**Kick-off: finger-tracking VR glove, right hand**

Our VR training customers want to use bare-hand gestures and ordinary game controls in one session, without putting anything down. We will build a right-hand glove that reports finger movement, carries an optical tracker, and brings a set of controls to the thumb and index finger when wanted. It senses only and gives no force feedback. Plan for 150 a year.

**Fingers**
- Report bend at the knuckle (-15 to 80°) and middle joint (-5 to 90°), and ±15° of spread. For the thumb: 40° of bend at its root and 70° at its end joint.
- Closing a fist may not pull on a finger with more than 2.5 N. Plan for 500,000 closures.
- Hold finger segments 15 to 23 mm in diameter.
- Stay within 9 mm of the skin on the back of a finger segment. Leave most of the palm and fingers uncovered, as sessions are long and hands get damp.

**Tracker**
- Tundra Tracker without its base plate: within 52 mm square, 21.5 mm high, 46 g, flat underneath.
- Three M2 threads, 5 mm deep. From its centre (x to the wrist, y to the little finger): (-21, -14.5), (-21, 14.5), (19, -4.5) mm.
- Its USB-C inlet stays free. Its seat is at most 16 mm above the back of the hand, measured at its middle.

**Controls**
- A two-axis stick, five thumb buttons, an index trigger and a grip button.
- Out of the fingers' way when not in use, and brought into use without taking the glove off.
- Survive 40 N on a thumb button and 30 N on the trigger.
- Once set, hold against 2.5 N m at the mount on the glove, and 1.8 N m at any adjustment nearer the controls.

**Whole glove**
- At most 225 g with the tracker.
- Four hours on a charge, charged by USB-C.
- One finger's sensing can be replaced with hand tools.

**Design reasoning**

## What a closing fist does to anything on a finger

A finger bends about an axis roughly 12 mm under the skin. A sensor layer on top lies about 15 mm from that axis. At 80° (1.4 rad) it must therefore grow by 15 × 1.4 = 21 mm over the knuckle, and this decides the layout.

A chain of rigid links with angle sensors would need a slide or a folding link at each of ten joints to make up that length, all within 9 mm of the skin. A full fabric glove would stretch, but it covers the hand. I choose five soft strips on the backs of the digits, with an inertial sensor on each side of every joint to be reported. A joint angle is the difference between two neighbours. Two pods per digit and one reference sensor on the hand make eleven sensors.

## A strip that stretches while its copper does not

Each strip is silicone of Shore 00-20, 16 mm wide and 3.3 mm thick. A 14 × 1.4 mm channel under each span leaves 33 mm². This silicone carries 55 kPa at twice its length, so the pull is 33 × 0.055 = 1.8 N. Without the channel the section is 52 mm² and the pull 2.9 N, over the limit. The strips are moulded in the arches they have on the hand, which gives the fist some slack.

Straight wires can't follow 21 mm. A four-layer flex circuit, 0.2 mm thick, is cut into a meander with a 0.5 mm track and 0.7 mm slots. A span has 17 to 27 slots. Even if the shortest span had to give the full 21 mm, each slot would open by 1.2 mm. The four conductors have a layer each and all follow the track's centre line, where bending strains them least. The meander is cured onto a 0.5 mm silicone bed, which holds its pitch while the skin is injected.

A pod is 5.4 mm high. The tongue under it, which touches the finger, adds 1.9 mm, so it stands 7.3 mm off the skin.

## Holding fingers of different sizes

Closed silicone rings slide onto the pods' tongues. Their walls are corrugated, so that they unfold before they stretch; a plain ring would press harder with each millimetre of finger. Six bores, from 11.5 to 17 mm, cover fingers of 14 to 24 mm. Four would span the same range, but a 17.7 mm finger would stretch its 14.5 mm ring by only 22%, and there I estimate friction at only about the strip's own pull of 1.8 N. With six, each finger from 15 to 23 mm stretches its ring by at least 29%. Tension grows with stretch, so friction is about 1.8 × 29 / 22 = 2.4 N. That is worth two more moulds. Rings are swapped to suit the wearer.

## Letting the fingers spread

Each strip's root turns on a 5.7 mm journal in a pad on the base. A PTFE washer carries the disc above it. A 36° key in a 76° slot allows ±20°. One screw from the hand side holds the root with 0.25 mm of end play, and its removal frees the strip.

## Hub and tracker in one footprint

The 450 mAh cell is 30 × 41.5 mm. Beside the main board it would lengthen the hub by some 30 mm; above the board it fits under the tracker. Lid, tape, 4 mm cell, insulator, sockets, board and floor, with their clearances, stack up to 12 mm. With the base, the tracker's seat is 13.5 mm above the hand at its middle.

The cell holds 0.45 × 3.7 = 1.67 Wh, which lasts 6.7 h at 0.25 W.

The base is a 1 mm PA12 shell in the form of the back of the hand, 2.2 mm thick where it carries the thumb's strip. A 0.8 mm polyurethane strap buttons across the palm on two studs.

## Controls that come and go

A fixed controller would block grasping, and a loose one must be put down. I hang it on a 24 mm link with two pivots. The first swings it from its parked place into the hand, the second tilts it to suit.

The pivots must hold 2.5 and 1.8 N m. Plain faces with a friction coefficient of 0.18 at 8.2 mm radius would need about 1,700 N of clamp. Each pivot has 24 face teeth instead, in 15° steps. A disc spring clamps them with 210 N. Flanks at 35° to the pivot's axis give 210 N × 8.2 mm × cot 35° = 2.46 N m before friction, and about 3.7 N m with a coefficient of 0.18. The teeth overlap by 0.9 mm. One and a half turns of the M4 wing knob lift them 1.05 mm, which clears them.

A lug in a curved groove ends the swing at -15 and 180°. The tilt has no stop of its own: turned too far, the plug strikes the thumb's strip, or the shell the strap's stud. A second lug must be added before release.

A 40 N press passes through the switch into the controller's board, which posts and screw bosses on the cover back from behind. On the trigger, 30 N at the middle of the blade acts about 21 mm from the pin. The tongue stops about 8 mm on the other side of it, so the stop takes some 80 N. It lands on a solid block in the shell, and the pin's cheeks are part of a thick bed in the cover.

## Processes for 150 sets

- **Nylon powder printing** makes hub, base, link, knobs, anchors and pod caps. Barrel, curved groove and nut slots need no tool slides, and PA12 bears the silicone's cure.
- **Resin printing** makes the controller's shell, cover, trigger and buttons, which need small clearances and a smooth touch, and the knuckle pads.
- **Silicone moulding** makes strips and bands. There are 150 of each strip shape, few enough for printed mould halves. Boards are varnished and primed first, so that the skin bonds.
- **Bought parts** include the cell, stick module, switches, connectors, fasteners and disc springs.

## Leads that survive every position

Each strip sends four wires to the hub, with a slack bight for the spread. A crimped collar behind the wall takes a pull before the plug does. The controller's lead is 175 mm long, while its plug is never more than 90 mm from the port.

## Assembly and repair

Pads are glued into the base, then strips are set on their washers and screwed from below. Floor and board drop onto two pegs, and the leads are plugged in and laid in forks on the floor. The shell, already carrying tracker and cell, comes down over them and takes four screws from the hand side. Strap and controller follow.

To change a strip, undo those four screws, lift the shell, unplug the cell and the strip's lead, and remove the root screw.

## Check against the brief

- **Joint ranges:** met for movement. Knuckle -20 to 90° (asked: -15 to 80°), middle joint -10 to 105° (-5 to 90°), spread ±20° (±15°); thumb 50° and 80° (40° and 70°).
- **Spread reading:** to be tested. Nothing senses it absolutely, so software must remove drift, also from the bends while their axes stand upright.
- **Pull in a fist:** 1.8 N calculated against 2.5 N; to be tested.
- **500,000 closures:** to be tested.
- **Finger sizes:** 14 to 24 mm by design. Grip is to be tested: from 15 to 23 mm I estimate friction at 2.4 N in the loosest fit, against the strip's pull of 1.8 N. On a 14 mm finger it is only about the strip's own pull.
- **Height on a finger:** 7.3 mm at the pods. The arches between them, highest on thumb and little finger, pass 9 mm when the hand is open; missed there. Before release these spans must be moulded shorter, not only flatter, because opening the hand brings their ends together. A fist then has less slack and the meander fewer slots, so the strain in the flex must be worked out again, and the pull against 2.5 N and the rings' grip. These shorter spans are not in the model yet: it still has the longer ones.
- **Open hand:** met; on the palm side only two 11 mm rings per digit and one 11.5 mm strap cross the skin.
- **Tracker:** met. Seat at 13.5 mm against 16 mm, its three threads used, its inlet free.
- **Controls:** all fitted. Parked, they stand above the thumb's side of the hand, clear of the fingers. They swing in without removing the glove, but the wearer must loosen two knobs, tilt the controller first, lean the fingers away and lift the thumb.
- **40 N and 30 N:** to be tested. The weak spot is the tie between hub floor and arm, at an estimated 33 MPa against some 48 MPa for printed PA12. Whether the small switches bear 40 N isn't shown; if their data sheet doesn't allow it, the caps need stops. The strap also gives: 5 N on a button stretches it by about 3 mm. In proportion 40 N would give 24 mm, so it must be made thicker or stiffer.
- **Holding moments:** the teeth hold 1.8 N m without friction, and 2.5 N m with a little. Teeth and arm are to be tested at both.
- **Mass:** about 200 g, estimated, against 225 g; to be weighed.
- **Four hours, USB-C:** running time met for the glove's own cell, 6.7 h calculated; the tracker runs on its own supply, whose hours are still to be confirmed. The hub has a window for its USB-C socket, but the socket isn't in the model yet and must be added to the main board.
- **Finger replacement:** met, with hexagon keys only.

design.py (build123d, millimetres) builds the pieces and their assembly, and ends with product, the parts list, where each made piece names the folder of its shop programs. Its other words: bodies: what moves as one, the first standing still; joins: how the copies of a body hold; joints: a tree, each at 0 in the pose drawn; stops: copies that meet at the end of a range; loops: pins that close a linkage; springs: their two ends; cables: drawn only; order: each copy with the way it comes from, and how far; show: about six seconds of the product at work; stands: false if it is held, hung or bolted down; mounted: what a wall, door or bench holds; bends: pressed aside as the other moves; limbs: a latch, tab or flap that bends as part of its piece; yearly: how many are made in a year; spec: the ratings, loads, sizes and flows of such a product; drives: what moves each axis. Part 1 of 3:

FILE: design.py
"""Finger-tracking VR glove, right hand: five sensor strips, a hub under an optical tracker, and a thumb controller on a swing bracket."""

import math
from collections import namedtuple
from functools import cache
from itertools import pairwise

from build123d import *


# Hand frame: origin in the middle of the hub's top, x to the wrist, y to the little finger, z out of the back of the hand.
WORN = Pos(0, 0, 100.3) * Rot(0, 0, 20) * Rot(75, 0, 0)
ON = (Align.CENTER, Align.CENTER, Align.MIN)
UNDER = (Align.CENTER, Align.CENTER, Align.MAX)
GAP = 0.2  # play of printed and moulded pieces
LEAD_IN = 0.3

# Strips. Each has its origin at the root pin, on its underside; s runs along its neutral plane to the fingertip.
Digit = namedtuple("Digit", "at turn spans bends neck bands")  # spans: knuckle and middle; three bends in each, + is up; neck: angle and length
DIGITS = {
    "Index": Digit((-35.8, -22.2, -10.7), (-9, -25, 187), (32, 23), (0, -7, 0, -9, -5, 10), (0, 6.5), ("Large", "Medium")),
    "Middle": Digit((-44.5, 4, -16), (-8, -32, 183), (33, 22), (12, 0, -6, -15, -11, 8), (-15, 10), ("Large", "Medium")),
    "Ring": Digit((-40.6, 23.4, -18.6), (-33, -14, 165), (29, 23), (0, -19, 9, -9, -19, 6), (-40, 9), ("Small medium", "Small")),
    "Little": Digit((-20.5, 32.5, -19), (-34, 14, 151), (29, 20), (-54, -34, 76, 16, -52, 4), (-112, 11.5), ("Small", "Extra small")),
    "Thumb": Digit((15.5, -51.5, -27), (46, 9, 224), (33, 24), (-37, -11, 45, 54, -133, 40), (30, 8), ("Medium large", "Medium")),
}
STRIP_W, STRIP_T, STRIP_EDGE = 16, 3.3, 0.9
NEUTRAL = 2  # the middle of the flex
CHANNEL_W, CHANNEL_END = 14, 1  # under each span, up to its bed: 33 mm2 are left, which a fist stretches with 1.8 N
ROOT_T, ROOT_BACK, ROOT_CORNER, ROOT_FLAT, ROOT_STEP = 4.2, 5.6, 4, 12, 20
NECK_W, NECK_T, CUFF, CUFFED = 5.2, 3.8, (2.4, 6.4, 4.2), ("Middle", "Ring", "Little", "Thumb")  # the cuff thickens the end of a long neck
SPREAD, SPREAD_MIDDLE = 20, {**dict.fromkeys(DIGITS, 0), "Ring": -5, "Little": -18}
KNUCKLE_POSE = {"Index": 30, "Middle": 25, "Ring": 28, "Little": 15, "Thumb": 15}
KNUCKLE_RANGES = {**dict.fromkeys(DIGITS, (-20, 90)), "Thumb": (-25, 50)}  # from straight; the thumb's span crosses its base joint too, which lifts it
JOINT_RANGES = {**dict.fromkeys(DIGITS, (-10, 105)), "Thumb": (-5, 80)}
AXIS_LEAN = {**dict.fromkeys(DIGITS, 0), "Ring": -22, "Little": -20}  # these two strips lie rolled on fingers that bend in line with the others
SQUASHED = ("Index", "Middle")  # their first bands are so wide that a fist presses the second pod on them
JOINT_FOLD = 1  # beyond the first pod; the knuckle span folds at the root board's end
BEND_LAND = 0.6  # straight between two bends
BEND_SHARES = {**dict.fromkeys(DIGITS, ((1, 1, 1), (1, 1, 1))), "Thumb": ((3, 3, 1), (2, 5, 3))}  # of each span's length; no bend is tighter than R3 inside
POD_L, POD_H, POD_TOP = 15, 5.4, (10.5, 13.5)
LEDGE_W, LEDGE_H = 17.6, 2.3
TIP_L = {**dict.fromkeys(DIGITS, 7), "Thumb": 9.5}
ROOT_HOLE, DIMPLE = 2.6, 0.4  # left by the pins of the mould, which hold root and pods down

# What lies in a strip
ISLAND_Z, ISLAND_T = 1.1, 0.8  # underside and thickness of the small boards
ISLAND_TOP = ISLAND_Z + ISLAND_T
SENSOR_L, SENSOR_W = 13, 11
ROOT_BOARD = (-4.4, 10.5, 10)  # from, to, width
ROOT_PARTS = (4.5, 3.6, 7.6, 0.7)  # room of its resistors: middle, length, width, height
WIRE_D, WIRE_PITCH, WIRE_PAD = 0.7, 0.9, -2.9
# A fist stretches a span by up to 21 mm, and 17 or more legs share that. Each conductor has a layer of its own, and runs on the track's centre line,
# so the film bends by 1.3% at most and the copper by less than 0.2%, which it bears a million times.
FLEX_W, FLEX_TRACK, FLEX_SLOT, FLEX_WEB, FLEX_LAP, FLEX_TAB = 13.6, 0.5, 0.7, 0.7, 2.4, 6  # the web lies round a slot's end
CORE_W, CORE_T, CORE_PAD, CORE_PAD_PITCH = 0.05, 0.012, 1.7, 1.2  # the conductors, of rolled and annealed copper; their pads lie so far in from a board's end
CORE_D = round(2 * math.sqrt(CORE_W * CORE_T / math.pi), 3)
LEAD = ("VL", "SCL", "SDA", "GND")  # the four wires of every lead, and the pads from +y to -y
FLEX_STACK = [("coverlay", 0.026), ("SDA", CORE_T), ("polyimide", 0.025), ("GND", CORE_T), ("bonding ply", 0.05),
              ("VL", CORE_T), ("polyimide", 0.025), ("SCL", CORE_T), ("coverlay", 0.026)]  # from below
FLEX_T = round(sum(thickness for _, thickness in FLEX_STACK), 3)
BED_W, BED_T, BED_COAT = 14.4, 0.5, 0.05  # the cured silicone that each meander lies on, and the coat that is brushed over it
CAP_L, CAP_W, CAP_H, CAP_WALL, CAP_PEG = 8, 10, 2, 0.8, 1.8
ANCHOR_L, ANCHOR_W, ANCHOR_FLANGE, ANCHOR_PROUD = 14.6, 13.8, (14, 16), 0.8
CLIP_W, CLIP_GAP, CLIP_T, CLIP_EDGE, CLIP_SADDLE, CLIP_BARB, CLIP_ROOM, CLIP_DEEP = 9, 1, 0.9, 0.8, 14, 0.5, (11.2, 11.8), 2.6  # the tongue that a band is slid onto
LUG_L, LUG_PITCH, LUG_Z, LUG_H = 4, 6.6, 0.75, 0.9
DISC_D, DISC_T, DISC_NECK, DISC_KEY, JOURNAL_D, JOURNAL_PLAY = 14, 0.8, 9.5, 11, 5.7, 0.3
KEY_R, KEY_ARC = (2, 4), 36  # the journal's key, which ends the spread
WAFER_D, WAFER_HEAD, WAFER_PILOT, ROOT_SCREW_L, STUD_SCREW_L = 2, (8, 0.8), 1.65, 6, 4.5  # wafer-head screws for plastics

# Bands
BAND_W, BAND_T, RIB_PITCH, RIB_SLOPE = 11, 0.6, 2.6, 90  # the wall itself is corrugated, and unfolds
# The six sizes fit fingers of 22.2 to 24, 20.5 to 22.2, 19.1 to 20.5, 17.8 to 19.1, 16.3 to 17.8 and 14 to 16.3 mm.
BAND_BORES = {"Large": 17, "Medium large": 15.7, "Medium": 14.5, "Small medium": 13.5, "Small": 12.6, "Extra small": 11.5}
BAND_OFF = (ANCHOR_FLANGE[0] + BAND_W) / 2 + GAP  # so far back a band is clear of its tongue
BAND_BACK, BAND_SHOULDER = 0.9, 1.2  # the flat that lies on the tongue, and the radius at its ends

# Hub
HUB_HALF, HUB_CORNER, HUB_BACK, HUB_H, HUB_WALL, HUB_LID, FLOOR_T = 26, 8, 16, 12, 1.5, 1.4, 1.2
HUB_PLAN = [(-HUB_HALF, HUB_CORNER - HUB_HALF), (HUB_CORNER - HUB_HALF, -HUB_HALF), (HUB_HALF - HUB_CORNER, -HUB_HALF), (HUB_HALF, HUB_CORNER - HUB_HALF),
            (HUB_HALF, HUB_HALF - HUB_BACK), (HUB_HALF - HUB_BACK, HUB_HALF), (HUB_CORNER - HUB_HALF, HUB_HALF), (-HUB_HALF, HUB_HALF - HUB_CORNER)]
ARM_PLAN = [(-24, -20), (-7.5, -36.5), (18, -25), (18, -20)]
ARM_UNDERCUT, ARM_RIB_H = [(1.5, -35), (18, -35), (18, -HUB_HALF), (4.8, -HUB_HALF)], 5.6  # the leads pass here, under a rib that bridges their notches

# Base: a thin shell in the form of the back of the hand
BASE_TOP, BASE_T = -12, 1
HAND_FROM, HAND_PITCH = (-54, -63), 9
HAND_NET = [  # the control net of its hand side, as depths under the hub's top: rows from the thumb to the little finger, each from the knuckles to the wrist
    (25.5, 28.5, 31.5, 34, 35.5, 37, 39.5, 42.5, 45, 47, 49), (23.5, 24.5, 26.5, 28.5, 29.5, 30.5, 31.5, 34, 36.5, 38, 39.5),
    (22, 20, 20.5, 23.5, 23.5, 24.5, 24, 24.5, 26.5, 28.5, 30.5), (22, 17, 12.5, 13, 20, 20, 18.5, 17.5, 18, 20.5, 23),
    (23, 19.5, 14, 11.5, 19, 15.5, 14.5, 14, 14.5, 15.5, 17), (24, 21, 16, 12.5, 13.5, 13, 13, 13.5, 13.5, 13.5, 13.5),
    (25, 20.5, 16, 14, 14, 13.5, 14, 13.5, 14, 13.5, 12), (26.5, 20, 14, 13.5, 14, 13, 13.5, 13, 14.5, 13, 13),
    (26.5, 23.5, 16, 13.5, 13.5, 13.5, 14, 13.5, 13, 13.5, 17.5), (26, 19.5, 18, 15.5, 15, 16.5, 16.5, 16, 17.5, 22, 26.5),
    (30, 27.5, 27.5, 19, 21, 23.5, 22.5, 22, 27, 33.5, 37.5), (34, 30.5, 26.5, 22.5, 28, 29.5, 30, 32, 36.5, 42.5, 48),
    (36.5, 33, 30.5, 31.5, 34, 36, 38.5, 42, 46.5, 52, 58),
]
BASE_PLAN = [(-34.5, -42.5), (-24, -43), (-21.5, -37), (-20, -27), (4, -27), (8, -49), (22.5, -49), (HUB_HALF, -24), (HUB_HALF, 20), (22, 28), (13, 28.5), (4, 24), (-8, 26), (-15, 30),
             (-27, 36), (-31, 35.5), (-34.5, 33), (-39, 27), (-43.5, 16), (-40.5, 12.5), (-40.5, 9), (-44, -3), (-38, -7.5), (-37.6, -10), (-42.5, -12.5), (-41, -22), (-37, -29.5),
             (-34, -32), (-35.6, -38)]
BASE_CORNER = 1.2
HUB_SEAT, HUB_SEAT_T = [(-24, -16), (-17, -23), (19, -23), (24, -18), (24, 10), (-24, 10)], 1.6  # the flat under the hub, and how far the case screws' heads lie under it
THUMB_TAB, THUMB_TAB_T = [(2, -21), (2, -50), (28, -50), (28, -21)], 2.2  # the shell is thicker where it carries the thumb's seat
PAD_D, PAD_T, PAD_FLOOR, PAD_CUP, PAD_SPIGOT, PAD_SEAT = 18, 1.2, 1.7, 13.5, 1.6, 16.5
SEAT_DEEP = 7  # each seat is drawn down into the shell
PAD_Z = -DISC_T - JOURNAL_PLAY  # a pad's top, under its strip
JOURNAL_END = PAD_Z - PAD_FLOOR - 0.25  # the root screw seats on the journal, and leaves it end play
THRUST_D, THRUST_BORE, THRUST_T = 13.4, 9.4, 0.5
PEGS, PEG_D, PEG_H = [(-19.5, -13.3), (16.5, -19.5)], 2.6, 4  # they locate the hub's floor and board until the case screws are in
PEG_HOLE, PEG_SLOT, CASE_HOLE = 3, 1, 2.6  # in the floor, where the far one is a slot; the case screws' holes in base and floor are ISO 273 coarse

# Palm strap. Its origin is at the stud beside the index knuckle; s runs round the palm.
STRAP_AT = Pos(-27.8, -38.6, -11.4) * Rot(37, 12, -110)
STRAP_W, STRAP_T, STRAP_TAIL = 11.5, 0.8, -34.5
STRAP_BENDS = [(-24, -12, 200, 9), (-8.3, -5.3, -62, 30), (4.6, 8.8, -56.5, 4), (24.5, 37, -82, 36.5), (49.5, 59.5, -66.5, -50), (124, 149.5, -127.5, 7.5)]
STRAP_STUDS, STRAP_END = (0, 159), 167
STRAP_HOLE, STRAP_SLOT, STRAP_PITCH, STRAP_ROWS = 6.4, 3.6, 12.5, ((-27, 2), (15.5, 3))  # a row of slots on each side of the stud's: the first of it, and their number
STRAP_SLOTS = [STRAP_SLOT / 2, *(first + k * STRAP_PITCH for first, count in STRAP_ROWS for k in range(count))]
STUD_D, STUD_T, STUD_ROUND, STUD_NECK, STUD_SPIGOT, STUD_PILOT_DEEP = 12.5, 2.4, 1, 5.6, (4.4, 3), 4.75
EAR_D, EAR_H, EAR_DRAFT = 9, 3.4, 20  # the boss that a stud stands on

# Inside the hub
MAIN_Z, MAIN_T, MAIN_INSET = -10.2, 0.8, 1.8
M2_HOLE, SCREW_HEAD, INSERT, TRACKER_THREAD = 2.2, 4.48, (3, 4), 5
MAIN_TOP = MAIN_Z + MAIN_T
CASE_SCREWS, CASE_BOSS = [(-21, -8), (-21, 7.5), (20.5, -15), (20.5, 6)], 6
TRACKER_SCREWS = [(-21, -14.5), (-21, 14.5), (19, -4.5)]
HUB_BEAM, BEAM_H = [(-25, -17.6), (-17.6, -25), (17.6, -25), (25, -17.6), (19, -15), (19, -20), (17, -22), (-17.2, -22), (-17.2, -8), (-25, -8)], 3.2  # carries the arm's load past the notches
TIE_X, TIE_NECK, TIE_HEAD, TIE_Y = -6, 10, 15, (-20, -26.5, -29.5)  # a T on the floor ties the arm's foot, so that lid and floor bear its moment as a box
CELL_T, CELL_W, CELL_L, CELL_BOARD, TAPE_T, SHIELD_T = 4, 30, 41.5, 4.5, 0.3, 0.25
CELL_AT = Pos(-1.6, -0.8, -HUB_LID - TAPE_T - CELL_T) * Rot(0, 0, -90)
SOCKET_D, SOCKET_H, PLUG_OUT, PLUG_GRIP = 4.25, 2.9, 2, 0.04  # JST SH, side entry
SOCKETS = {"Index": (-8, -15, 270), "Middle": (-13, 1, 180), "Ring": (-13, 10.5, 180), "Little": (-13, 18.5, 180),
           "Thumb": (8.5, -15, 270), "Controller": (0.5, -15, 270), "Cell": (14.2, -6.5, 270)}  # mouth, and the way it faces
PORTS = {"Index": (-25.5, -18.9, 202, -5.7), "Middle": (-HUB_HALF, 1.5, 180, -7.9), "Ring": (-HUB_HALF, 13, 180, -7.9), "Little": (-22.8, 21.2, 135, -7.9),
         "Thumb": (14, -HUB_HALF, 270, -7.9), "Controller": (7.4, -HUB_HALF, 270, -7)}  # where each lead passes the wall: place, way out, height
PORT_SIZES = {**dict.fromkeys(DIGITS, (4.4, 1.4)), "Index": (8, 1.8), "Controller": (2.6, 2.6)}  # the index lead sweeps along its slit, and bends further in
PORT_DEEP = {**dict.fromkeys(PORTS, HUB_WALL + 0.2), "Index": 4}  # that one lies in a corner
FORK_T, RIM_LEAD_IN = 0.8, 0.5  # forks on the floor keep the leads in place while the shell comes down
FERRULE_D, FERRULE_L = 4, 2  # crimped on the controller's lead, behind the wall
COLLAR = (1.5, 4.8, 2.6)  # crimped on each finger's lead; it is higher than the port, so the wall takes a pull
INDEX_COLLAR = Pos(-20.4, -17.8, -6.6) * Rot(0, 20, 0)  # this one floats, with slack behind it
# Slack for the whole spread: places and headings outside the wall, then inside it
BIGHTS = {"Index": ([], [((-16.8, -19.6, -7.9), (1, -0.7, 0)), ((-12, -22, -7.9), (1, 0, 0))]), "Middle": ([((-31.2, 2.6, -3.8), (1, -0.2, 0))], [((-19, 1.2, -7.2), (1, 0, 0))]),
          "Ring": ([((-31.2, 14.6, -6), (0.7, -0.7, 0))], []), "Little": ([((-29.5, 26.5, -5.5), (0.1, -0.1, 1)), ((-27.5, 24.5, -3), (1, -1, 0))], []),
          "Thumb": ([((21, -37, -5.5), (-0.3, 1, 0))], [])}
CELL_LOOP = [((16, -15.5, -3.4), (0, 1, 0)), ((14.4, -1, -3.8), (0, 1, 0)), ((17, 1.6, -4.2), (1, 0, 0)), ((19.6, -1, -4.6), (0, -1, 0))]  # lets the shell be lifted and the cell unplugged
CELL_TURN = [((14.8, -10.6, -3.2), (-0.2, -1, 0)), ((14.4, -12.8, -5.6), (0, 0, -1))]
USB_Y, USB_Z, USB_WINDOW = -4.5, MAIN_TOP + 1.6, (9.6, 3.9)  # for a USB-C receptacle, 8.94 x 3.26
USB_RECESS, USB_RECESS_DEEP = (13, 7), 0.6  # for the overmould of a USB-C plug, 12.35 x 6.5
BACK_WALL = Pos(HUB_HALF - HUB_BACK / 2, HUB_HALF - HUB_BACK / 2, MAIN_TOP) * Rot(0, 0, 45)  # x points out of the cut-off corner
POWER_KEY, POWER_Z, POWER_FLANGE, LAMP_Y = (5, 2.4), 1.7, 1, 6
SIDE_SWITCH, SIDE_KEY = (2.9, 3.5, 1.35), 0.65
POWER_SWITCH_X = -HUB_WALL - POWER_FLANGE - SIDE_KEY

# Tracker: a faceted housing, with a six-sided scoop across its front corner and a bay sunk into its rear slope
TRACKER_H, BAY_HEIGHT, BAY_SLOPE = 21.5, 20, 0.2  # the bay's floor: its height over the middle, and its fall along x and along y
TRACKER_FOOT = [(-25.5, -17.5), (-25.5, 17.5), (-17.5, 25.5), (9, 25.5), (25.5, 9), (25.5, -17.5), (17.5, -25.5), (-17.5, -25.5)]
TRACKER_TOP = [(-15.9, -3.4), (-23.2, 9.3), (-21.9, 19.1), (-12.7, 19.3), (-11.8, 13.3), (-10.1, 10.6), (10.6, -8.1), (13.4, -16.7), (8.7, -24.4), (-5.7, -11.5)]
TRACKER_BAY = [(-12, 18.6), (-11.2, 13.5), (-9.6, 11), (11.1, -7.7), (15.1, -15.5), (20, -16), (25.5, -11.7), (25.5, -4.4), (2.5, 19.4), (0.7, 24.3), (-4.5, 24.5)]
TRACKER_NOSE = [(-25.5, 0.3, 17.3), (-25.5, -10.4, 17.2), (-11.8, -25, 17), (1.8, -25.5, 18.8), (-25.5, -18.4, 9.8), (-19.4, -25.1, 10.5)]
TRACKER_RIDGES = [(-15.8, 24.8, 19.5), (-8, 24.4, 18), (16.6, -24.2, 20), (19.2, -17.8, 20.5), (25.5, -17.1, 16)]
# The corners of each facet, by the first letter of their list and their number in it
TRACKER_FACETS = ["F0 F1 F2 F3 F4 F5 F6 F7", "T0 T1 T2 T3 T4 T5 T6 T7 T8 T9", "B0 B1 B2 B3 B4 B5 B6 B7 B8 B9 B10",
                  "F0 F1 N0 N1 N4", "F1 T2 T1 N0", "N0 T1 T0", "F7 F0 N4 N5", "N4 N1 N2 N5", "F6 F7 N5 N2 N3", "F6 N3 T8 R2", "N3 T9 T8",
                  "F1 F2 R0 T2", "T2 R0 R1 T3", "T3 R1 B10 B0", "F2 F3 B9 B10 R1 R0", "F3 B8 B9", "F3 F4 B7 B8", "F4 F5 R4 B6 B7",
                  "F5 F6 R2 R4", "R3 R4 R2", "T8 T7 R3 R2", "R3 B5 B6 R4", "T7 B4 B5 R3", "T3 T4 B1 B0", "T4 T5 B2 B1", "T5 T6 B3 B2", "T6 T7 B4 B3"]
SCOOP_ENDS, SCOOP_RIBS, SCOOP_DEEP = ("N0", "N3"), (("N1", "T0"), ("N2", "T9")), 3.6  # its two tips, and the corners between which it is hollowed
TRACKER_KEY_D, TRACKER_KEY_AT, TRACKER_LAMP_AT = 8, (13.1, -0.8), (0.9, 11.1)
TRACKER_USB, TRACKER_USB_AT = (8.94, 3.26), (10.5, 10.5, 3.6)  # its own USB-C charging inlet in the back, and the floor of this

# Bracket. Its frame lies in the hub's barrel, z along the pivots, toward the thumb.
PIVOT = Pos(-9.5, -40, -8.4) * Rot(0, 0, -7) * Rot(90, 0, 0)
BARREL_D, BARREL = 19, (-7, 9.5)
BARREL_TAIL, BARREL_SHOULDER = (11, 7.5), 8  # a cone runs its whole section on into the arm: least diameter and length; and the radius where it starts
KEEL_Y, KEEL_SLOPE = -30, 33  # from there the arm's underside falls to the barrel's, clear of the hand
NUT_Z, NUT_SLOT_TURN, NUT_SINK = -1.6, 110, 4.5  # where each nut bears: in the barrel, and in the link
NUT_AF, NUT_T, NUT_COLLAR, BOLT_HOLE, BOLT_HEAD, BOLTS = 7, 3.2, (6.6, 1.8), 4.3, 2.8, (25, 18)  # M4, with nylon-insert nuts
SHROUD_D, SHROUD_H = 12, 1.5  # round the second bolt's tip
# Each pivot is locked by face teeth, sunk in a pocket. Loosened by a turn and a half of its knob, it lifts clear of them
TEETH, TEETH_R, TEETH_GAP, TOOTH_H, TOOTH_FLANK = 24, (7.1, 9.35), 1.2, 1.05, 35
BOLT_PITCH, KNOB_TURN = 0.7, 540
LIFT = round(BOLT_PITCH * KNOB_TURN / 360, 2)
LINK_L, LINK_ANGLE, LINK_D, LINK_T, LINK_BOSS, LINK_EDGE = 24, 45, 22, 6.5, 1.7, 1.2
LINK_Z = BARREL[1]
EYE_Z, EYE_D, EYE_T = LINK_Z + LINK_T + LINK_BOSS, 25, 8
WASHER_D, WASHER_T, DISC_SPRING, KNOB_GAP = 9, 0.8, (8, 4.2, 0.45), 0.5
WASHER_SINK = WASHER_T + DISC_SPRING[2] - KNOB_GAP
SWING, IN_HAND = (-15, 180), (165, -15)  # in the hand, the stick lies under the thumb and the trigger in the curled index finger
TILT = (-143, 67)  # the second pivot has no stop of its own: it turns until the plug meets the thumb's strip, or the shell the strap's stud
STOP_R, GROOVE_R, STOP_H, STOP_ARC = (2.5, 6.6), (1, 6.6), 5, 90  # a lug in a curved groove ends the swing before the controller strikes the hand
KNOB_D, KNOB_T, WING_W, WING_T, WING_H, WING_TURNS = 21, 3.6, 14, 5, 10.3, (25, 100)
ELBOW = PIVOT * Rot(0, 0, LINK_ANGLE) * Pos(LINK_L, 0, 0) * Rot(0, 0, -LINK_ANGLE)

# Controller. Its origin lies in its face, z out of it.
PAD_AT = Location((-3.5, -65, 53.5), (87, -32, 23))
SHELL_PLAN = [(-33, 5), (-31.5, -7.5), (-25, -12.5), (-17, -18), (-4, -20.5), (5, -18.5), (13, -15.5), (20, -3), (24.5, 6.5), (14.1, 15.7), (11.4, 13.6), (11.1, 17),
              (6, 21), (-5.5, 22.5), (-23.5, 14)]
SHELL_CORNERS = [3, 5, 8, 8, 8, 8, 5, 5, 3.5, 0.8, 0.4, 1.5, 3, 4, 9]
SHELL_H, FACE_T, COVER_T, ARM_W, ARM_REACH, ARM_TURN = 15, 1.6, 1.2, 15, 28, 88
COVER_TOP = COVER_T - SHELL_H
STICK_AT, STICK_PIVOT, STICK_TILT, DOME_R, DOME_RIM = (0, -1), -5.4, 20, 9.2, 0
STICK_CAP_D, STICK_CAP_Z, STICK_CAP_T, STICK_STEM = 16, 7.8, 2.6, 7
KEYS = {"A": (-24.7, 0.3, "Large"), "B": (-13.5, 6.4, "Large"), "C": (-10.8, -11.2, "Large"), "menu": (-20.4, -8, "Small"), "system": (7.5, -11.6, "Small")}
KEY_SIZES, KEY_FLANGE, KEY_FLANGE_T, KEY_RIM, KEY_PLAY = {"Large": (10.2, 1.6), "Small": (5.6, 0.7)}, 0.6, 0.8, 0.9, 0.15  # diameter and height over the face
KEY_TABS, KEY_TAB = {"A": 90, "B": 40, "C": 110}, (1.2, 0.55)  # a tab in a notch of the rim keeps each large cap from turning: its direction, width and reach
KEY_FLOAT = 0.3  # each cap rests on its switch, so far off the wall
GRIP_AT, GRIP_D, GRIP_H = (6.5, 12), 7, 4
SIDE_SCREW = Pos(0.8, 21.7, -3.8) * Rot(0, 0, -7.5) * Rot(-90, 0, 0)
TRIGGER_SINK = 11
TRIGGER_AT = Rot(0, 0, -42) * Pos(5, 15, -TRIGGER_SINK) * Rot(90, 0, 0)  # on its pin; y to the face, z inward along the pin
TRIGGER_SIDE = [(-4.5, -0.7), (-2, -7.3), (1.2, -8.8), (5.8, -27.5), (13.8, -28), (7, -9.9), (8.6, -8.8), (7.2, -4.4), (4.7, -0.2), (0, 0.1)]  # from the bevel of its foot
TRIGGER_T, TRIGGER_RAKE, TRIGGER_CHEEK = 8.4, (1.5, -3.6), 1.5  # its cheek lies flush in a notch of the shell's side, and its inner face is set back from that
TRIGGER_TIP, TRIGGER_EDGE, TRIGGER_TURN = 3, 1.5, 12
TRIGGER_NOTCH, TRIGGER_BEVEL = [(-5.9, 0.4), (4.9, 0.4), (7.6, -4), (-5.9, -4)], 2.2
JACK_AT, PLUG_D, PLUG_L, BOOT_END, BOOT_STEP, LEAD_D = (16.5, -4), 9, 18, (22, -22), 0.35, 2.4  # the plug's body passes the wall, and seats on the socket
LEAD_LOOP = [("link", (38, -65, 16), (0.6, 0.5, -1)), ("link", (45, -45, -1), (-0.3, 1, -0.1)), ("hand", (-11, -42, 18), (-0.2, -0.8, -1)),
             ("hand", (6.5, -34.5, -6), (0.3, 1, -0.5))]  # 175 mm; in no place of swing and tilt is the plug more than 90 mm from the port

# Inside the controller
PAD_BOARD_Z, PAD_BOARD_T = -8.6, 1
PAD_BOARD_TOP = PAD_BOARD_Z + PAD_BOARD_T
PAD_BOARD_PLAN = [(-30.5, 4), (-29.3, -6.2), (-16, -15.8), (-4, -18), (11.4, -13.6), (16.1, -5.1), (16.1, 2.1), (9.6, 7.5), (9.6, 10.5), (8.8, 11.5), (8.8, 15.3), (4.4, 15.3), (3.7, 14.6),
                  (-3.4, 14.6), (-3.4, 19.6), (-6, 19.6), (-22, 12)]
PAD_SCREWS, PAD_SCREW_Z, PAD_POSTS = [(-7.5, 15.5), (-1.5, -14.5), (-21.7, 8.6)], -11.5, [(-27, 0), (-18, -11.5), (11.5, -9.5)]
RIB_W, RIB_TOP, RIB_KNOT = 3, PAD_BOARD_Z - 1.3, (-3, 2.9)
COVER_RIBS = [*((RIB_KNOT, screw) for screw in PAD_SCREWS), *pairwise([PAD_SCREWS[2], *PAD_POSTS[:2], PAD_SCREWS[1], PAD_POSTS[2]])]
ARM_GUSSET = [(-13, -21), (-11.5, -17.8), (-6, -15.9), (-4, -12.5), (1, -12.5), (3.5, -16), (6, -21)]  # ties the wall behind the arm to the face and a boss
TRIGGER_BED = [(-5, 0.8), (26, 0.8), (26, 16), (10, 16), (6, 6), (-5, 5)]  # carries the trigger's load between the jack and the grip button
STICK_BODY, STICK_YOKE, STICK_SHAFT, STICK_PIN, STICK_POST = (16.5, 16, 4.2), (5.6, 6.6, 1.4), 2, 0.8, (3, 9.4)
STICK_LEGS, STICK_LEG_D = (12.8, 14), 0.9  # four legs of its frame are soldered through the board, as are its six pins; they aren't drawn
TAPPING_PILOT, LUG_T, LUG_OVER = 1.9, 4.8, 2
SWITCH_BODY, SWITCH_H, SWITCH_KEY, SWITCH_TRAVEL = (4.2, 3.2, 1.9), 2.5, 2, 0.2
JACK_BODY, JACK_NOSE, JACK_PIN = (12, 6, 5), 2, 3.5  # 3.5 mm four-pole socket
HALL_AT = (7.2, 9.3)  # faces the trigger's magnet
GRIP_POST, GRIP_POST_D, GRIP_RIB, GRIP_RIB_CLEAR = (6.4, 13.2), 3.6, (9.8, 15.6), 1.5  # backs the board over the grip switch; a rib runs from it to the wall, above the board's parts
GRIP_OPEN = (22, 5)  # the gap in the cover beside the grip button: its direction and width
JACK_Z = PAD_BOARD_Z - JACK_BODY[2] / 2
TONGUE_T, TONGUE_X, TONGUE_TOP, TONGUE_ARM, CHEEK_R, CHEEK_T, TRIGGER_PIN = 4.6, (-3, 3.7), 8.7, 5, 2.3, 1.5, (2, 8)
TRIGGER_NOTCH_Z = TONGUE_T / 2 - TRIGGER_T + TRIGGER_CHEEK + 2 * GAP
SPRING_D, SPRING_WIRE, SPRING_COILS, SPRING_FROM, SPRING_L, SPRING_FREE = 3.2, 0.45, 5.5, 1, 5.4, 6.6  # 3.8 to 7 N, at a third of the wire's strength: 1 to 2 N in the middle of the blade
MAGNET, MAGNET_ARM = (3, 2), 6.5


# Paths of flat pieces that are bent about their width

def span_of(name, k):
    """Where a span begins and ends."""
    start = ROOT_FLAT + k * (DIGITS[name].spans[0] + POD_L)
    return start, start + DIGITS[name].spans[k]


def bends_of(name):
    """A strip's bends, without those of angle 0: from, to, angle."""
    rows = []
    for k, shares in enumerate(BEND_SHARES[name]):
        marks = [span_of(name, k)[0] + DIGITS[name].spans[k] * sum(shares[:n]) / sum(shares) for n in range(4)]
        rows += [(a + BEND_LAND / 2, b - BEND_LAND / 2, angle) for (a, b), angle in zip(pairwise(marks), DIGITS[name].bends[3 * k:]) if angle]
    return rows


def pods_of(name):
    return [span_of(name, k)[1] + POD_L / 2 for k in (0, 1)]


def station(bends, s, neutral=NEUTRAL):
    """The frame on the underside at s: x along the piece, z out of its top."""
    def walk(to):
        place, at = Location(), min(bends[0][0], 0)
        for start, end, angle in bends:
            if to > start:
                radius, turn = bend_radius(start, end, angle), angle * (min(to, end) - start) / (end - start)
                place, at = place * Pos(start - at, 0, radius) * Rot(0, -turn, 0) * Pos(0, 0, -radius), min(to, end)
        return place * Pos(to - at, 0, 0)
    return Pos(0, 0, neutral) * walk(0).inverse() * walk(s) * Pos(0, 0, -neutral)


def spine(bends, s0, s1, z=0, neutral=NEUTRAL):
    """The straights and arcs from s0 to s1, z above the underside."""
    point = lambda s: (station(bends, s, neutral) * Pos(0, 0, z)).position
    marks = [s0, *(s for row in bends for s in row[:2] if s0 + 0.01 < s < s1 - 0.01), s1]
    curved = lambda s: any(start < s < end for start, end, _ in bends)
    return Wire([Edge.make_three_point_arc(point(a), point((a + b) / 2), point(b)) if curved((a + b) / 2) else Edge.make_line(point(a), point(b)) for a, b in zip(marks, marks[1:])])


def ribbon(bends, s0, s1, z0, z1, neutral=NEUTRAL):
    """The side view of a layer from z0 to z1."""
    low, high = spine(bends, s0, s1, z0, neutral), spine(bends, s0, s1, z1, neutral)
    ends = [Edge.make_line(*((station(bends, s, neutral) * Pos(0, 0, z)).position for z in (z0, z1))) for s in (s0, s1)]
    return Face(Wire([*low.edges(), *high.edges(), *ends]))


def layer(name, s0, s1, z0, z1, width):
    """So much of a strip's length, height and width."""
    return extrude(Pos(0, -width / 2) * ribbon(bends_of(name), s0, s1, z0, z1), width, dir=(0, 1, 0), mode=Mode.PRIVATE)


def root_of(name):
    return Location(DIGITS[name].at, DIGITS[name].turn)


def pod_at(name, k):
    return station(bends_of(name), pods_of(name)[k])


def neck_of(name):
    """The frame at the wire pads, x out along the neck."""
    return Pos(WIRE_PAD, 0, 0) * Rot(0, 0, 180 + DIGITS[name].neck[0])


def flex_ends(name, k):
    first, second = pods_of(name)
    return (ROOT_BOARD[1] - FLEX_LAP, first - SENSOR_L / 2 + FLEX_LAP) if k == 0 else (first + SENSOR_L / 2 - FLEX_LAP, second - SENSOR_L / 2 + FLEX_LAP)


def flex_slots(name, k):
    """Where the meander's slots lie, and the side that each is open to."""
    s0, s1 = span_of(name, k)
    pitch = FLEX_TRACK + FLEX_SLOT
    count = int((s1 - s0 + FLEX_TRACK) / pitch + 0.01)  # the first and last legs may lie just beyond the span
    return [((s0 + s1) / 2 + (n - (count - 1) / 2) * pitch, (-1) ** n) for n in range(count)]


def flex_notches(name, k):
    """The middles of the four squares that are cut away beside the tabs: s and y. Each end slot runs out into one."""
    slots = flex_slots(name, k)
    return [(s + toward * (FLEX_W / 4 + (FLEX_SLOT / 2 + FLEX_TRACK) * (side != opening)), side * (FLEX_TAB / 2 + FLEX_W / 4))
            for (s, opening), toward in ((slots[0], -1), (slots[-1], 1)) for side in (-1, 1)]


def core_path(name, k, net):
    """One conductor in the flat, from pad to pad, in straights and quarter circles: s, y and heading."""
    (s0, s1), slots, y = flex_ends(name, k), flex_slots(name, k), (1.5 - LEAD.index(net)) * CORE_PAD_PITCH
    radius, turn, inset = (FLEX_SLOT + FLEX_TRACK) / 2, FLEX_W / 2 - FLEX_WEB - FLEX_SLOT / 2, FLEX_LAP - CORE_PAD
    (first, leaves), (last, arrives) = slots[0], slots[-1]
    path = [(s0 + inset, y, (1, 0)), (first - 2 * radius, y, (1, 0)), (first - radius, y - leaves * radius, (0, -leaves))]
    for s, opening in slots:
        path += [(s - radius, -opening * turn, (0, -opening)), (s, -opening * (turn + radius), (1, 0)), (s + radius, -opening * turn, (0, opening))]
    return [*path, (last + radius, y - arrives * radius, (0, arrives)), (last + 2 * radius, y, (1, 0)), (s1 - inset, y, (1, 0))]


def strap_at(s, y=0):
    """The frame on the strap's underside, s along it and y across. A skewed bend winds it on a helix."""
    def walk(s, y):
        place, at = Location(), 0
        for start, end, angle, skew in STRAP_BENDS:
            run = min(s - y * math.tan(math.radians(skew)), end) - start
            if run > 0:
                radius = bend_radius(start, end, angle, skew)
                roll = Pos(0, run * math.sin(math.radians(skew)), radius) * Rot(0, -angle * run / (end - start), 0) * Pos(0, 0, -radius)
                place, at = place * Pos(start - at, 0) * Rot(0, 0, -skew) * roll * Rot(0, 0, skew), start + run
        return place * Pos(s - at, y)
    return Pos(0, 0, STRAP_T / 2) * walk(0, 0).inverse() * walk(s, y) * Pos(0, 0, -STRAP_T / 2)


def bend_radius(start, end, angle, skew=0):
    return (end - start) * math.cos(math.radians(skew)) / math.radians(angle)


def plan(points, radius, inset=0):
    with BuildSketch() as outline:
        Polygon(*points, align=None)
        if inset:
            offset(amount=-inset, kind=Kind.INTERSECTION)
        fillet(outline.vertices(), radius)
    return outline.sketch


def stop_sector(middle, arc, play=0, radii=STOP_R):
    """A piece of a ring about a pivot, for a stop lug or its groove."""
    with BuildSketch() as sector:
        Circle(radii[1] + play)
        Circle(radii[0] - play, mode=Mode.SUBTRACT)
        Polygon((0, 0), *[Vector(3 * radii[1], 0).rotate(Axis.Z, middle + arc * k / 4) for k in (-2, -1, 0, 1, 2)], align=None, mode=Mode.INTERSECT)
    return sector.sketch


# Fingers

@cache
def make_flex(name, k):
    """Four-layer flex circuit between two boards, with its coverlays. Each tab is glued on, and a hot bar solders its four plated holes to the board's pads."""
    bends = bends_of(name)
    with BuildPart() as flex:
        add(layer(name, *flex_ends(name, k), ISLAND_TOP, ISLAND_TOP + FLEX_T, FLEX_W))
        with BuildSketch(*[Plane(station(bends, s) * Pos(0, y, NEUTRAL)) for s, y in flex_notches(name, k)]):
            RectangleRounded(FLEX_W / 2, FLEX_W / 2, LEAD_IN)
        extrude(amount=NEUTRAL, both=True, mode=Mode.SUBTRACT)
        with BuildSketch(*[Plane(station(bends, s) * Pos(0, side * (FLEX_WEB + FLEX_W / 2), NEUTRAL)) for s, side in flex_slots(name, k)]):
            SlotOverall(2 * FLEX_W, FLEX_SLOT, rotation=90)
        extrude(amount=2 * FLEX_T, both=True, mode=Mode.SUBTRACT)
    return flex.part


@cache
def make_bed(name, k):
    """Cured sheet of the skin's silicone. The primed meander is laid on it in the flat, and cured in under a coat that fills its slots, so it keeps its pitch and height in the mould."""
    with BuildPart() as bed:
        add(layer(name, *span_of(name, k), ISLAND_TOP - BED_T, ISLAND_TOP, BED_W))
    return bed.part


@cache
def make_sensor_board():
    with BuildPart() as board:
        with BuildSketch():
            RectangleRounded(SENSOR_L, SENSOR_W, 1)
        extrude(amount=ISLAND_T)
    return board.part


@cache
def make_root_board():
    start, end, width = ROOT_BOARD
    with BuildPart() as board:
        with BuildSketch() as outline:
            with Locations(((start + end) / 2, 0)):
                Rectangle(end - start, width)
            chamfer(outline.vertices().group_by(Axis.X)[0], 2)
            Circle(M2_HOLE / 2, mode=Mode.SUBTRACT)
        extrude(amount=ISLAND_T)
    return board.part


@cache
def make_pod_cap(hollow=True):
    """Keeps the silicone off the sensor. A pin of the mould lands on its peg, and holds the pod down in its pocket."""
    with BuildPart() as cap:
        Box(CAP_L, CAP_W, CAP_H, align=ON)
        chamfer(cap.edges().group_by(Axis.Z)[-1], LEAD_IN)
        Cylinder(CAP_PEG / 2, POD_H - ISLAND_TOP - DIMPLE, align=ON)
        if hollow:
            Box(CAP_L - 2 * CAP_WALL, CAP_W - 2 * CAP_WALL, CAP_H - CAP_WALL, align=ON, mode=Mode.SUBTRACT)
    return cap.part


@cache
def make_band_anchor(clip=True):
    """The band slides onto the tongue from behind, over its barb. A fist pulls it against the tongue's root."""
    length, under, barb = ANCHOR_FLANGE[0], -CLIP_GAP - CLIP_T, -CLIP_ROOM[0] / 2
    with BuildPart() as anchor:
        Box(*ANCHOR_FLANGE, ANCHOR_PROUD, align=UNDER)
        Box(ANCHOR_L, ANCHOR_W, ISLAND_Z, align=ON)
        lug = (LEDGE_W - SENSOR_W) / 2 - 0.1  # the lugs key it into the skin, and hold the board between them
        with Locations((0, 0, LUG_Z)), GridLocations(LUG_PITCH, LEDGE_W - lug, 2, 2):
            Box(LUG_L, lug, LUG_H, align=ON)
        if clip:
            with Locations((-barb, 0)):
                Box(length, CLIP_ROOM[1], ANCHOR_PROUD, align=(Align.MAX, Align.CENTER, Align.MAX), mode=Mode.SUBTRACT)
                Box(length / 2 + barb, CLIP_W, -under, align=(Align.MIN, Align.CENTER, Align.MAX))
            with BuildSketch(Plane.YZ.offset(barb)) as tongue:
                with Locations((0, -CLIP_GAP)):
                    Rectangle(CLIP_W, 2 * CLIP_T, align=(Align.CENTER, Align.MAX))
                fillet(tongue.vertices().group_by(Axis.Y)[-1], CLIP_EDGE)
                with Locations((0, under - CLIP_SADDLE)):
                    Circle(CLIP_SADDLE, mode=Mode.SUBTRACT)
                fillet(tongue.vertices().group_by(Axis.Y)[0], LEAD_IN)
            extrude(amount=length / 2 - barb)
            with BuildSketch(Plane.XZ):
                Polygon((barb, under), (barb, CLIP_BARB - CLIP_GAP), (barb - LEAD_IN, CLIP_BARB - CLIP_GAP), (-length / 2, -CLIP_GAP - 0.1), (-length / 2, under), align=None)
            extrude(amount=CLIP_W / 2, both=True)
        else:
            Box(length, CLIP_W, CLIP_DEEP, align=UNDER)
    return anchor.part


@cache
def make_root_anchor(bore=WAFER_PILOT):
    with BuildPart() as anchor:
        with BuildSketch(Plane.XZ):
            Polygon((0, JOURNAL_END), (JOURNAL_D / 2 - LEAD_IN, JOURNAL_END), (JOURNAL_D / 2, JOURNAL_END + LEAD_IN), (JOURNAL_D / 2, -DISC_T), (DISC_D / 2, -DISC_T),
                    (DISC_D / 2, 0), (DISC_NECK / 2, 0), (DISC_KEY / 2, ISLAND_Z), (0, ISLAND_Z), align=None)  # the dovetail keys it into the skin
        revolve(axis=Axis.Z)
        extrude(Pos(0, 0, -DISC_T) * stop_sector(180, KEY_ARC, radii=KEY_R), -JOURNAL_END - DISC_T, dir=(0, 0, -1))
        if bore:
            Hole(bore / 2)
            with Locations((WIRE_PAD, 0)):  # room for the wires' ends, under the board
                Box(WIRE_PITCH + GAP, 4 * WIRE_PITCH + GAP, ISLAND_Z, align=ON, mode=Mode.SUBTRACT)
    return anchor.part


def band_wave(size):
    """A band's mean radius, the angle from its top at which the ribs begin, and the height of its centre."""
    radius = (BAND_BORES[size] + BAND_T) / 2 + RIB_PITCH / 4 * math.tan(math.radians(RIB_SLOPE / 2))
    start = math.asin((CLIP_W / 2 + GAP + BAND_T / 2) / radius)
    return radius, math.degrees(start), BAND_T / 2 - CLIP_GAP - BAND_SHOULDER * (1 - math.cos(start + math.radians(RIB_SLOPE))) - radius * math.cos(start)


@cache
def make_band(size):
    """A closed, corrugated ring about x, with a flat back."""
    radius, start, centre = band_wave(size)
    arcs = 2 * round(math.radians(180 - start) * 2 * radius / RIB_PITCH) + 1
    nodes = [Vector(0, radius).rotate(Axis.Z, -start - k * (360 - 2 * start) / arcs) + Vector(0, centre) for k in range(arcs + 1)]
    flat = Vector(nodes[0].X - BAND_SHOULDER * math.sin(math.radians(start + RIB_SLOPE)), BAND_T / 2 - CLIP_GAP)
    other = Vector(-flat.X, flat.Y)
    with BuildLine() as middle:
        run = Line(other, flat)
        for node in (*nodes, other):
            run = TangentArc(run @ 1, node, tangent=run % 1)
    with BuildPart() as band:
        with BuildSketch(Plane.YZ):
            add(Face(middle.wire().offset_2d(BAND_T / 2), [middle.wire().offset_2d(-BAND_T / 2)]))
            with Locations((0, -CLIP_GAP)):
                Rectangle(2 * flat.X, BAND_BACK, align=(Align.CENTER, Align.MIN))
        extrude(amount=BAND_W / 2, both=True)
    return band.part


def strip_channel(name, k):
    """The hollow under a span, left by the land of the mould on which its bed lies."""
    start, end = span_of(name, k)
    return layer(name, start + CHANNEL_END, end - CHANNEL_END, -BED_T, ISLAND_TOP - BED_T, CHANNEL_W)


@cache
def strip_outside(name):
    bends, (angle, neck) = bends_of(name), DIGITS[name].neck
    tip = pods_of(name)[1] + POD_L / 2
    with BuildPart() as root:
        with BuildSketch() as outline:
            Rectangle(ROOT_BACK, STRIP_W, align=(Align.MAX, Align.CENTER))
            chamfer(outline.vertices().group_by(Axis.X)[0], ROOT_CORNER)
            fillet(outline.vertices().filter_by(lambda v: v.X < -1), 3)
        extrude(amount=ROOT_T)
        fillet(root.edges().group_by(Axis.Z)[-1].filter_by(lambda e: e.center().X < -0.1), STRIP_EDGE)
    with BuildPart() as spout:
        Box(neck, NECK_W, NECK_T, align=(Align.MIN, Align.CENTER, Align.MIN))
        if name in CUFFED:
            with Locations((neck, 0)):
                Box(*CUFF, align=(Align.MAX, Align.CENTER, Align.MIN))
        fillet(spout.edges().filter_by(Axis.X).filter_by(lambda e: e.center().Z > 1), STRIP_EDGE)
    with BuildPart() as end:
        with BuildSketch():
            Ellipse(TIP_L[name], STRIP_W / 2)
            split(bisect_by=Plane.YZ)
        extrude(amount=STRIP_T)
        fillet(end.edges().group_by(Axis.Z)[-1].filter_by(GeomType.ELLIPSE), STRIP_EDGE)
    with BuildPart() as pod:
        with BuildSketch(Plane.XY.offset(STRIP_T - STRIP_EDGE)):
            Rectangle(POD_L, STRIP_W)
        with BuildSketch(Plane.XY.offset(POD_H)):
            Rectangle(*POD_TOP)
        loft(ruled=True)
        fillet(pod.edges().filter_by(lambda e: e.center().Z > STRIP_T), 0.6)
    with BuildPart() as strip:
        add(root)
        for s0, s1, height in ((0, ROOT_STEP, ROOT_T), (ROOT_STEP, tip, STRIP_T)):
            with BuildSketch(Plane(station(bends, s0) * Rot(90, 90, 0))) as section:
                Rectangle(STRIP_W, height, align=(Align.CENTER, Align.MIN))
                fillet(section.vertices().group_by(Axis.Y)[-1], STRIP_EDGE)
            sweep(path=spine(bends, s0, s1))
        with Locations(station(bends, tip)):
            add(end)
        with Locations(neck_of(name)):
            add(spout)
        with Locations(pod_at(name, 0), pod_at(name, 1)):
            add(pod)
            Box(POD_L, LEDGE_W, LEDGE_H, align=ON)
        with Locations(*[pod_at(name, k) * Pos(0, 0, POD_H) for k in (0, 1)]):
            Cone(CAP_PEG / 2, CAP_PEG / 2 + DIMPLE, DIMPLE, align=UNDER, mode=Mode.SUBTRACT)
        with Locations((0, 0, ISLAND_TOP)):
            Cylinder(ROOT_HOLE / 2, ROOT_T, align=ON, mode=Mode.SUBTRACT)
        add([strip_channel(name, k) for k in (0, 1)], mode=Mode.SUBTRACT)
    return strip.part


def lead_bundle(name, length, z=ISLAND_TOP, height=WIRE_D + GAP):
    """The room of the four wires, from their joints out along the neck."""
    with BuildPart(neck_of(name) * Pos(0, 0, z)) as bundle:
        Box(length, 4 * WIRE_PITCH + GAP, height, align=(Align.MIN, Align.CENTER, Align.MIN))
    return bundle.part

@cache
def strip_circuit(name):
    """All that lies in the mould when the skin is injected: anchors, boards, caps, flexes on their beds, and the wires' ends. Rooms that the skin can't reach are solid.
    The boards are sealed with silicone varnish, and the whole is plasma-cleaned and primed, so that the skin bonds to it."""
    middle, length, width, height = ROOT_PARTS
    with BuildPart() as circuit:
        add(make_root_anchor(0))
        with Locations((0, 0, ISLAND_Z)):
            add(make_root_board())
            Cylinder(M2_HOLE / 2, ISLAND_T, align=ON)  # shut by the mould's pin
        with Locations((middle, 0, ISLAND_TOP)):
            Box(length, width, height, align=ON)
        add(lead_bundle(name, DIGITS[name].neck[1]))
        with Locations((WIRE_PAD, 0, ISLAND_TOP)):  # the wires are soldered through the board, and a bead of epoxy grips their sleeves
            Box(2.4, 4 * WIRE_PITCH + 0.8, WIRE_D + GAP, align=ON)
        with Locations(pod_at(name, 0), pod_at(name, 1)):
            add(make_band_anchor(False))
            with Locations((0, 0, ISLAND_Z)):
                add(make_sensor_board())
            with Locations((0, 0, ISLAND_TOP)):
                add(make_pod_cap(False))
        for k in (0, 1):
            (s0, s1), slots, leg = flex_ends(name, k), flex_slots(name, k), FLEX_SLOT / 2 + FLEX_TRACK + LEAD_IN
            add(make_bed(name, k))
            for start, end, across in ((s0, s1, FLEX_TAB), (slots[0][0] - leg, slots[-1][0] + leg, FLEX_W)):
                add(layer(name, start - BED_COAT, end + BED_COAT, ISLAND_TOP, ISLAND_TOP + FLEX_T + BED_COAT, across + 2 * BED_COAT))
    return circuit.part


@cache
def make_strip(name):
    """The skin is moulded with the arches that it has on the hand: they are the slack that a fist takes up"""
    with BuildPart() as strip:
        add(strip_outside(name))
        add(strip_circuit(name), mode=Mode.SUBTRACT)
    return strip.part


# Base and strap

def on_hand(x, y):
    """A point of the base's hand side, which is a cubic B-spline over its net."""
    def shares(value, start, count):
        weights = [max(2 - t, 0) ** 3 - 4 * max(1 - t, 0) ** 3 for t in (abs((value - start) / HAND_PITCH - k) for k in range(count))]
        return [weight / sum(weights) for weight in weights]
    along, across = shares(x, HAND_FROM[0], len(HAND_NET[0])), shares(y, HAND_FROM[1], len(HAND_NET))
    return Vector(x, y, -sum(u * v * depth for v, row in zip(across, HAND_NET) for u, depth in zip(along, row)))


def under_skin(lift):
    """What lies below the base's hand side, or below a face so far off it."""
    normal = lambda x, y: (on_hand(x + GAP, y) - on_hand(x - GAP, y)).cross(on_hand(x, y + GAP) - on_hand(x, y - GAP)).normalized()
    xs, ys = (range(start, start + HAND_PITCH * (count - 1), 2) for start, count in zip(HAND_FROM, (len(HAND_NET[0]), len(HAND_NET))))
    skin = Face.make_surface_from_array_of_points([[on_hand(x, y) + normal(x, y) * lift for x in xs] for y in ys], tol=0.03)
    return Solid.extrude(skin, (0, 0, -3 * HUB_HALF))


@cache
def make_base():
    pads, ears = [root_of(name) * Pos(0, 0, PAD_Z - PAD_T) for name in DIGITS], [STRAP_AT * strap_at(s) for s in STRAP_STUDS]
    with BuildPart() as tab:
        extrude(Pos(0, 0, BASE_TOP) * (plan(BASE_PLAN, BASE_CORNER) & plan(THUMB_TAB, BASE_CORNER)), HUB_HALF, dir=(0, 0, -1))
        add(under_skin(THUMB_TAB_T), mode=Mode.INTERSECT)
        with Locations(pads[-1]):
            Cylinder(PAD_D / 2 + GAP, SEAT_DEEP, align=ON, mode=Mode.SUBTRACT)
    with BuildPart() as base:
        extrude(plan(BASE_PLAN, BASE_CORNER), 2 * HUB_HALF, dir=(0, 0, -1))
        add(under_skin(BASE_T), mode=Mode.INTERSECT)
        add(tab)
        extrude(Pos(0, 0, BASE_TOP) * plan(HUB_SEAT, 3), SEAT_DEEP, dir=(0, 0, -1))
        with Locations(*pads):
            Cylinder(PAD_SEAT / 2, SEAT_DEEP, align=UNDER)
        with Locations(*ears):
            Cone(EAR_D / 2 + SEAT_DEEP * math.tan(math.radians(EAR_DRAFT)), EAR_D / 2, SEAT_DEEP, align=UNDER)
        add(under_skin(0), mode=Mode.SUBTRACT)
        with Locations(*pads):
            Cylinder(PAD_CUP / 2, 2 * SEAT_DEEP, mode=Mode.SUBTRACT)
        with Locations(*[ear * Pos(0, 0, -SEAT_DEEP) * Rot(180, 0, 0) for ear in ears]):
            CounterBoreHole((STUD_SPIGOT[0] + GAP) / 2, WAFER_HEAD[0] / 2 + GAP, SEAT_DEEP - EAR_H, SEAT_DEEP)
        with Locations(*[Location((x, y, BASE_TOP - HUB_SEAT_T), (180, 0, 0)) for x, y in CASE_SCREWS]):
            CounterSinkHole(CASE_HOLE / 2, SCREW_HEAD / 2, HUB_SEAT_T, 90)
        with Locations(*[(x, y, BASE_TOP) for x, y in PEGS]):
            Cylinder(PEG_D / 2, PEG_H, align=ON)
        chamfer(base.edges(Select.LAST).group_by(Axis.Z)[-1], RIM_LEAD_IN)
    return base.part


@cache
def make_thrust_washer(play=0):
    with BuildPart() as washer:
        with BuildSketch():
            Circle(THRUST_D / 2 + play)
            Circle(THRUST_BORE / 2 - play, mode=Mode.SUBTRACT)
        extrude(amount=THRUST_T)
    return washer.part


@cache
def make_knuckle_pad():
    """Bearing of a strip's root, in the root's frame; its spigot sits in the base."""
    with BuildPart() as pad:
        with Locations((0, 0, PAD_Z)):
            Cylinder(PAD_D / 2, PAD_T, align=UNDER)
            fillet(pad.edges().group_by(Axis.Z)[-1], 1)
            Cylinder(PAD_CUP / 2 - 0.05, PAD_T + PAD_SPIGOT, align=UNDER)
            chamfer(pad.edges().group_by(Axis.Z)[0], LEAD_IN)
            CounterSinkHole((JOURNAL_D + JOURNAL_PLAY) / 2, (JOURNAL_D + JOURNAL_PLAY) / 2 + LEAD_IN, counter_sink_angle=90)
        with Locations((0, 0, PAD_Z - PAD_FLOOR)):
            Cylinder(WAFER_HEAD[0] / 2 + 1, PAD_SPIGOT, align=UNDER, mode=Mode.SUBTRACT)
        with BuildSketch(Plane.XY.offset(PAD_Z)):
            add(stop_sector(180, KEY_ARC + 2 * SPREAD, GAP, KEY_R))
        extrude(amount=-PAD_FLOOR, mode=Mode.SUBTRACT)
        with Locations((0, 0, -DISC_T - THRUST_T)):
            add(make_thrust_washer(0.1), mode=Mode.SUBTRACT)
    return pad.part


def strap_blank():
    with BuildSketch() as blank:
        with Locations(((STRAP_TAIL + STRAP_END) / 2, 0)):
            SlotOverall(STRAP_END - STRAP_TAIL, STRAP_W)
        with Locations(*[(s, 0) for s in STRAP_SLOTS]):
            SlotCenterToCenter(STRAP_SLOT, STRAP_HOLE, mode=Mode.SUBTRACT)
        with Locations((STRAP_STUDS[1], 0)):
            Circle(STRAP_HOLE / 2, mode=Mode.SUBTRACT)
    return blank.face()


@cache
def make_palm_strap():
    """The blank, laid round the hand: a band is lofted along the straights and bends, and its round ends and slots are cut through it."""
    half, blank = STRAP_W / 2, strap_blank()
    point = lambda s, y, z: (strap_at(s, y) * Pos(0, 0, z)).position
    section = lambda s, skew: Wire.make_polygon([point(s + y * math.tan(math.radians(skew)), y, z) for y, z in ((-half, 0), (half, 0), (half, STRAP_T), (-half, STRAP_T))])
    wall = lambda edges: Shell([Face.make_surface_from_curves(*[Edge.make_spline([point(p.X, p.Y, z) for p in edge.positions([k / 16 for k in range(17)])])
                                                                for z in (-LEAD_IN, STRAP_T + LEAD_IN)]) for edge in edges])
    bends = [[section(start + (end - start) * k / 12, skew) for k in range(13)] for start, end, _, skew in STRAP_BENDS]
    ends = [section(STRAP_TAIL - 1, 0), *(wire for bend in bends for wire in (bend[0], bend[-1])), section(STRAP_END + 1, 0)]
    tips = [Edge.make_three_point_arc((s + way * half, -half - GAP), (s, 0), (s + way * half, half + GAP)) for s, way in ((STRAP_TAIL, 1), (STRAP_END, -1))]
    with BuildPart() as strap:
        add([Solid.make_loft(sections) for sections in (*bends, *zip(ends[::2], ends[1::2]))])
        for edges in (*([tip] for tip in tips), *(wire.edges() for wire in blank.inner_wires())):
            add(max(strap.solid().split(wall(edges), Keep.ALL), key=lambda solid: len(solid.faces())), clean=False, mode=Mode.REPLACE)
    return strap.part


@cache
def make_strap_stud():
    """Its neck stands on a boss of the base, and a screw from behind draws it down."""
    spigot, foot = STUD_SPIGOT[0] / 2, -STUD_SPIGOT[1]
    with BuildPart() as stud:
        with BuildSketch(Plane.XZ) as half:
            Polygon((0, foot), (spigot - LEAD_IN, foot), (spigot, foot + LEAD_IN), (spigot, 0), (STUD_NECK / 2, 0), (STUD_NECK / 2, STRAP_T),
                    (STUD_D / 2, STRAP_T), (STUD_D / 2, STRAP_T + STUD_T), (0, STRAP_T + STUD_T), align=None)
            fillet(half.vertices().group_by(Axis.Y)[-1].sort_by(Axis.X)[-1], STUD_ROUND)
        revolve(axis=Axis.Z)
        with Locations((0, 0, foot)):
            Cylinder(WAFER_PILOT / 2, STUD_PILOT_DEEP, align=ON, mode=Mode.SUBTRACT)
    return stud.part


# Hub

def hexagon(across_flats):
    with BuildSketch() as outline:
        RegularPolygon(across_flats / 2, 6, major_radius=False)
    return outline.sketch


def port_at(name):
    x, y, way, z = PORTS[name]
    return Pos(x, y, z) * Rot(0, 0, way)


def collar_at(name):
    """Its middle, x along the lead toward the plug."""
    return INDEX_COLLAR if name == "Index" else port_at(name) * Pos(-HUB_WALL - COLLAR[0] / 2, 0) * Rot(0, 0, 180)


def socket_at(name):
    x, y, way = SOCKETS[name]
    return Pos(x, y, MAIN_TOP) * Rot(0, 0, way)


@cache
def face_teeth():
    """Radial teeth on z = 0. Their flanks run toward the axis, so they bear all over on the same teeth turned face down."""
    lean, half = math.tan(math.radians(TOOTH_FLANK)), math.tan(math.pi / TEETH / 2)
    with BuildPart() as tooth:
        for r in TEETH_R:
            with BuildSketch(Plane.YZ.offset(r)):
                Trapezoid(2 * r * half + TEETH_GAP * lean, TOOTH_H, 90 - TOOTH_FLANK, align=(Align.CENTER, Align.MIN))
        loft(ruled=True)
    with BuildPart() as teeth, PolarLocations(0, TEETH):
        add(tooth)
    return teeth.part


def facing(place):
    """Where the teeth stand that mesh with those on this place."""
    return place * Pos(0, 0, TEETH_GAP) * Rot(0, 0, 180 / TEETH) * Rot(180, 0, 0)


def floor_tie(play=0):
    inside, shoulder, end = TIE_Y
    with BuildSketch() as tie:
        with Locations((TIE_X, end - play)):
            Rectangle(TIE_NECK + 2 * play, inside - end, align=(Align.CENTER, Align.MIN))
            Rectangle(TIE_HEAD + 2 * play, shoulder - end + 2 * play, align=(Align.CENTER, Align.MIN))
        fillet(tie.vertices(), 0.5)
    return tie.sketch


def usb_recess():
    with BuildSketch(Plane.YZ.offset(HUB_HALF)) as recess, Locations((USB_Y, USB_Z)):
        RectangleRounded(*USB_RECESS, 1)
    return recess.sketch
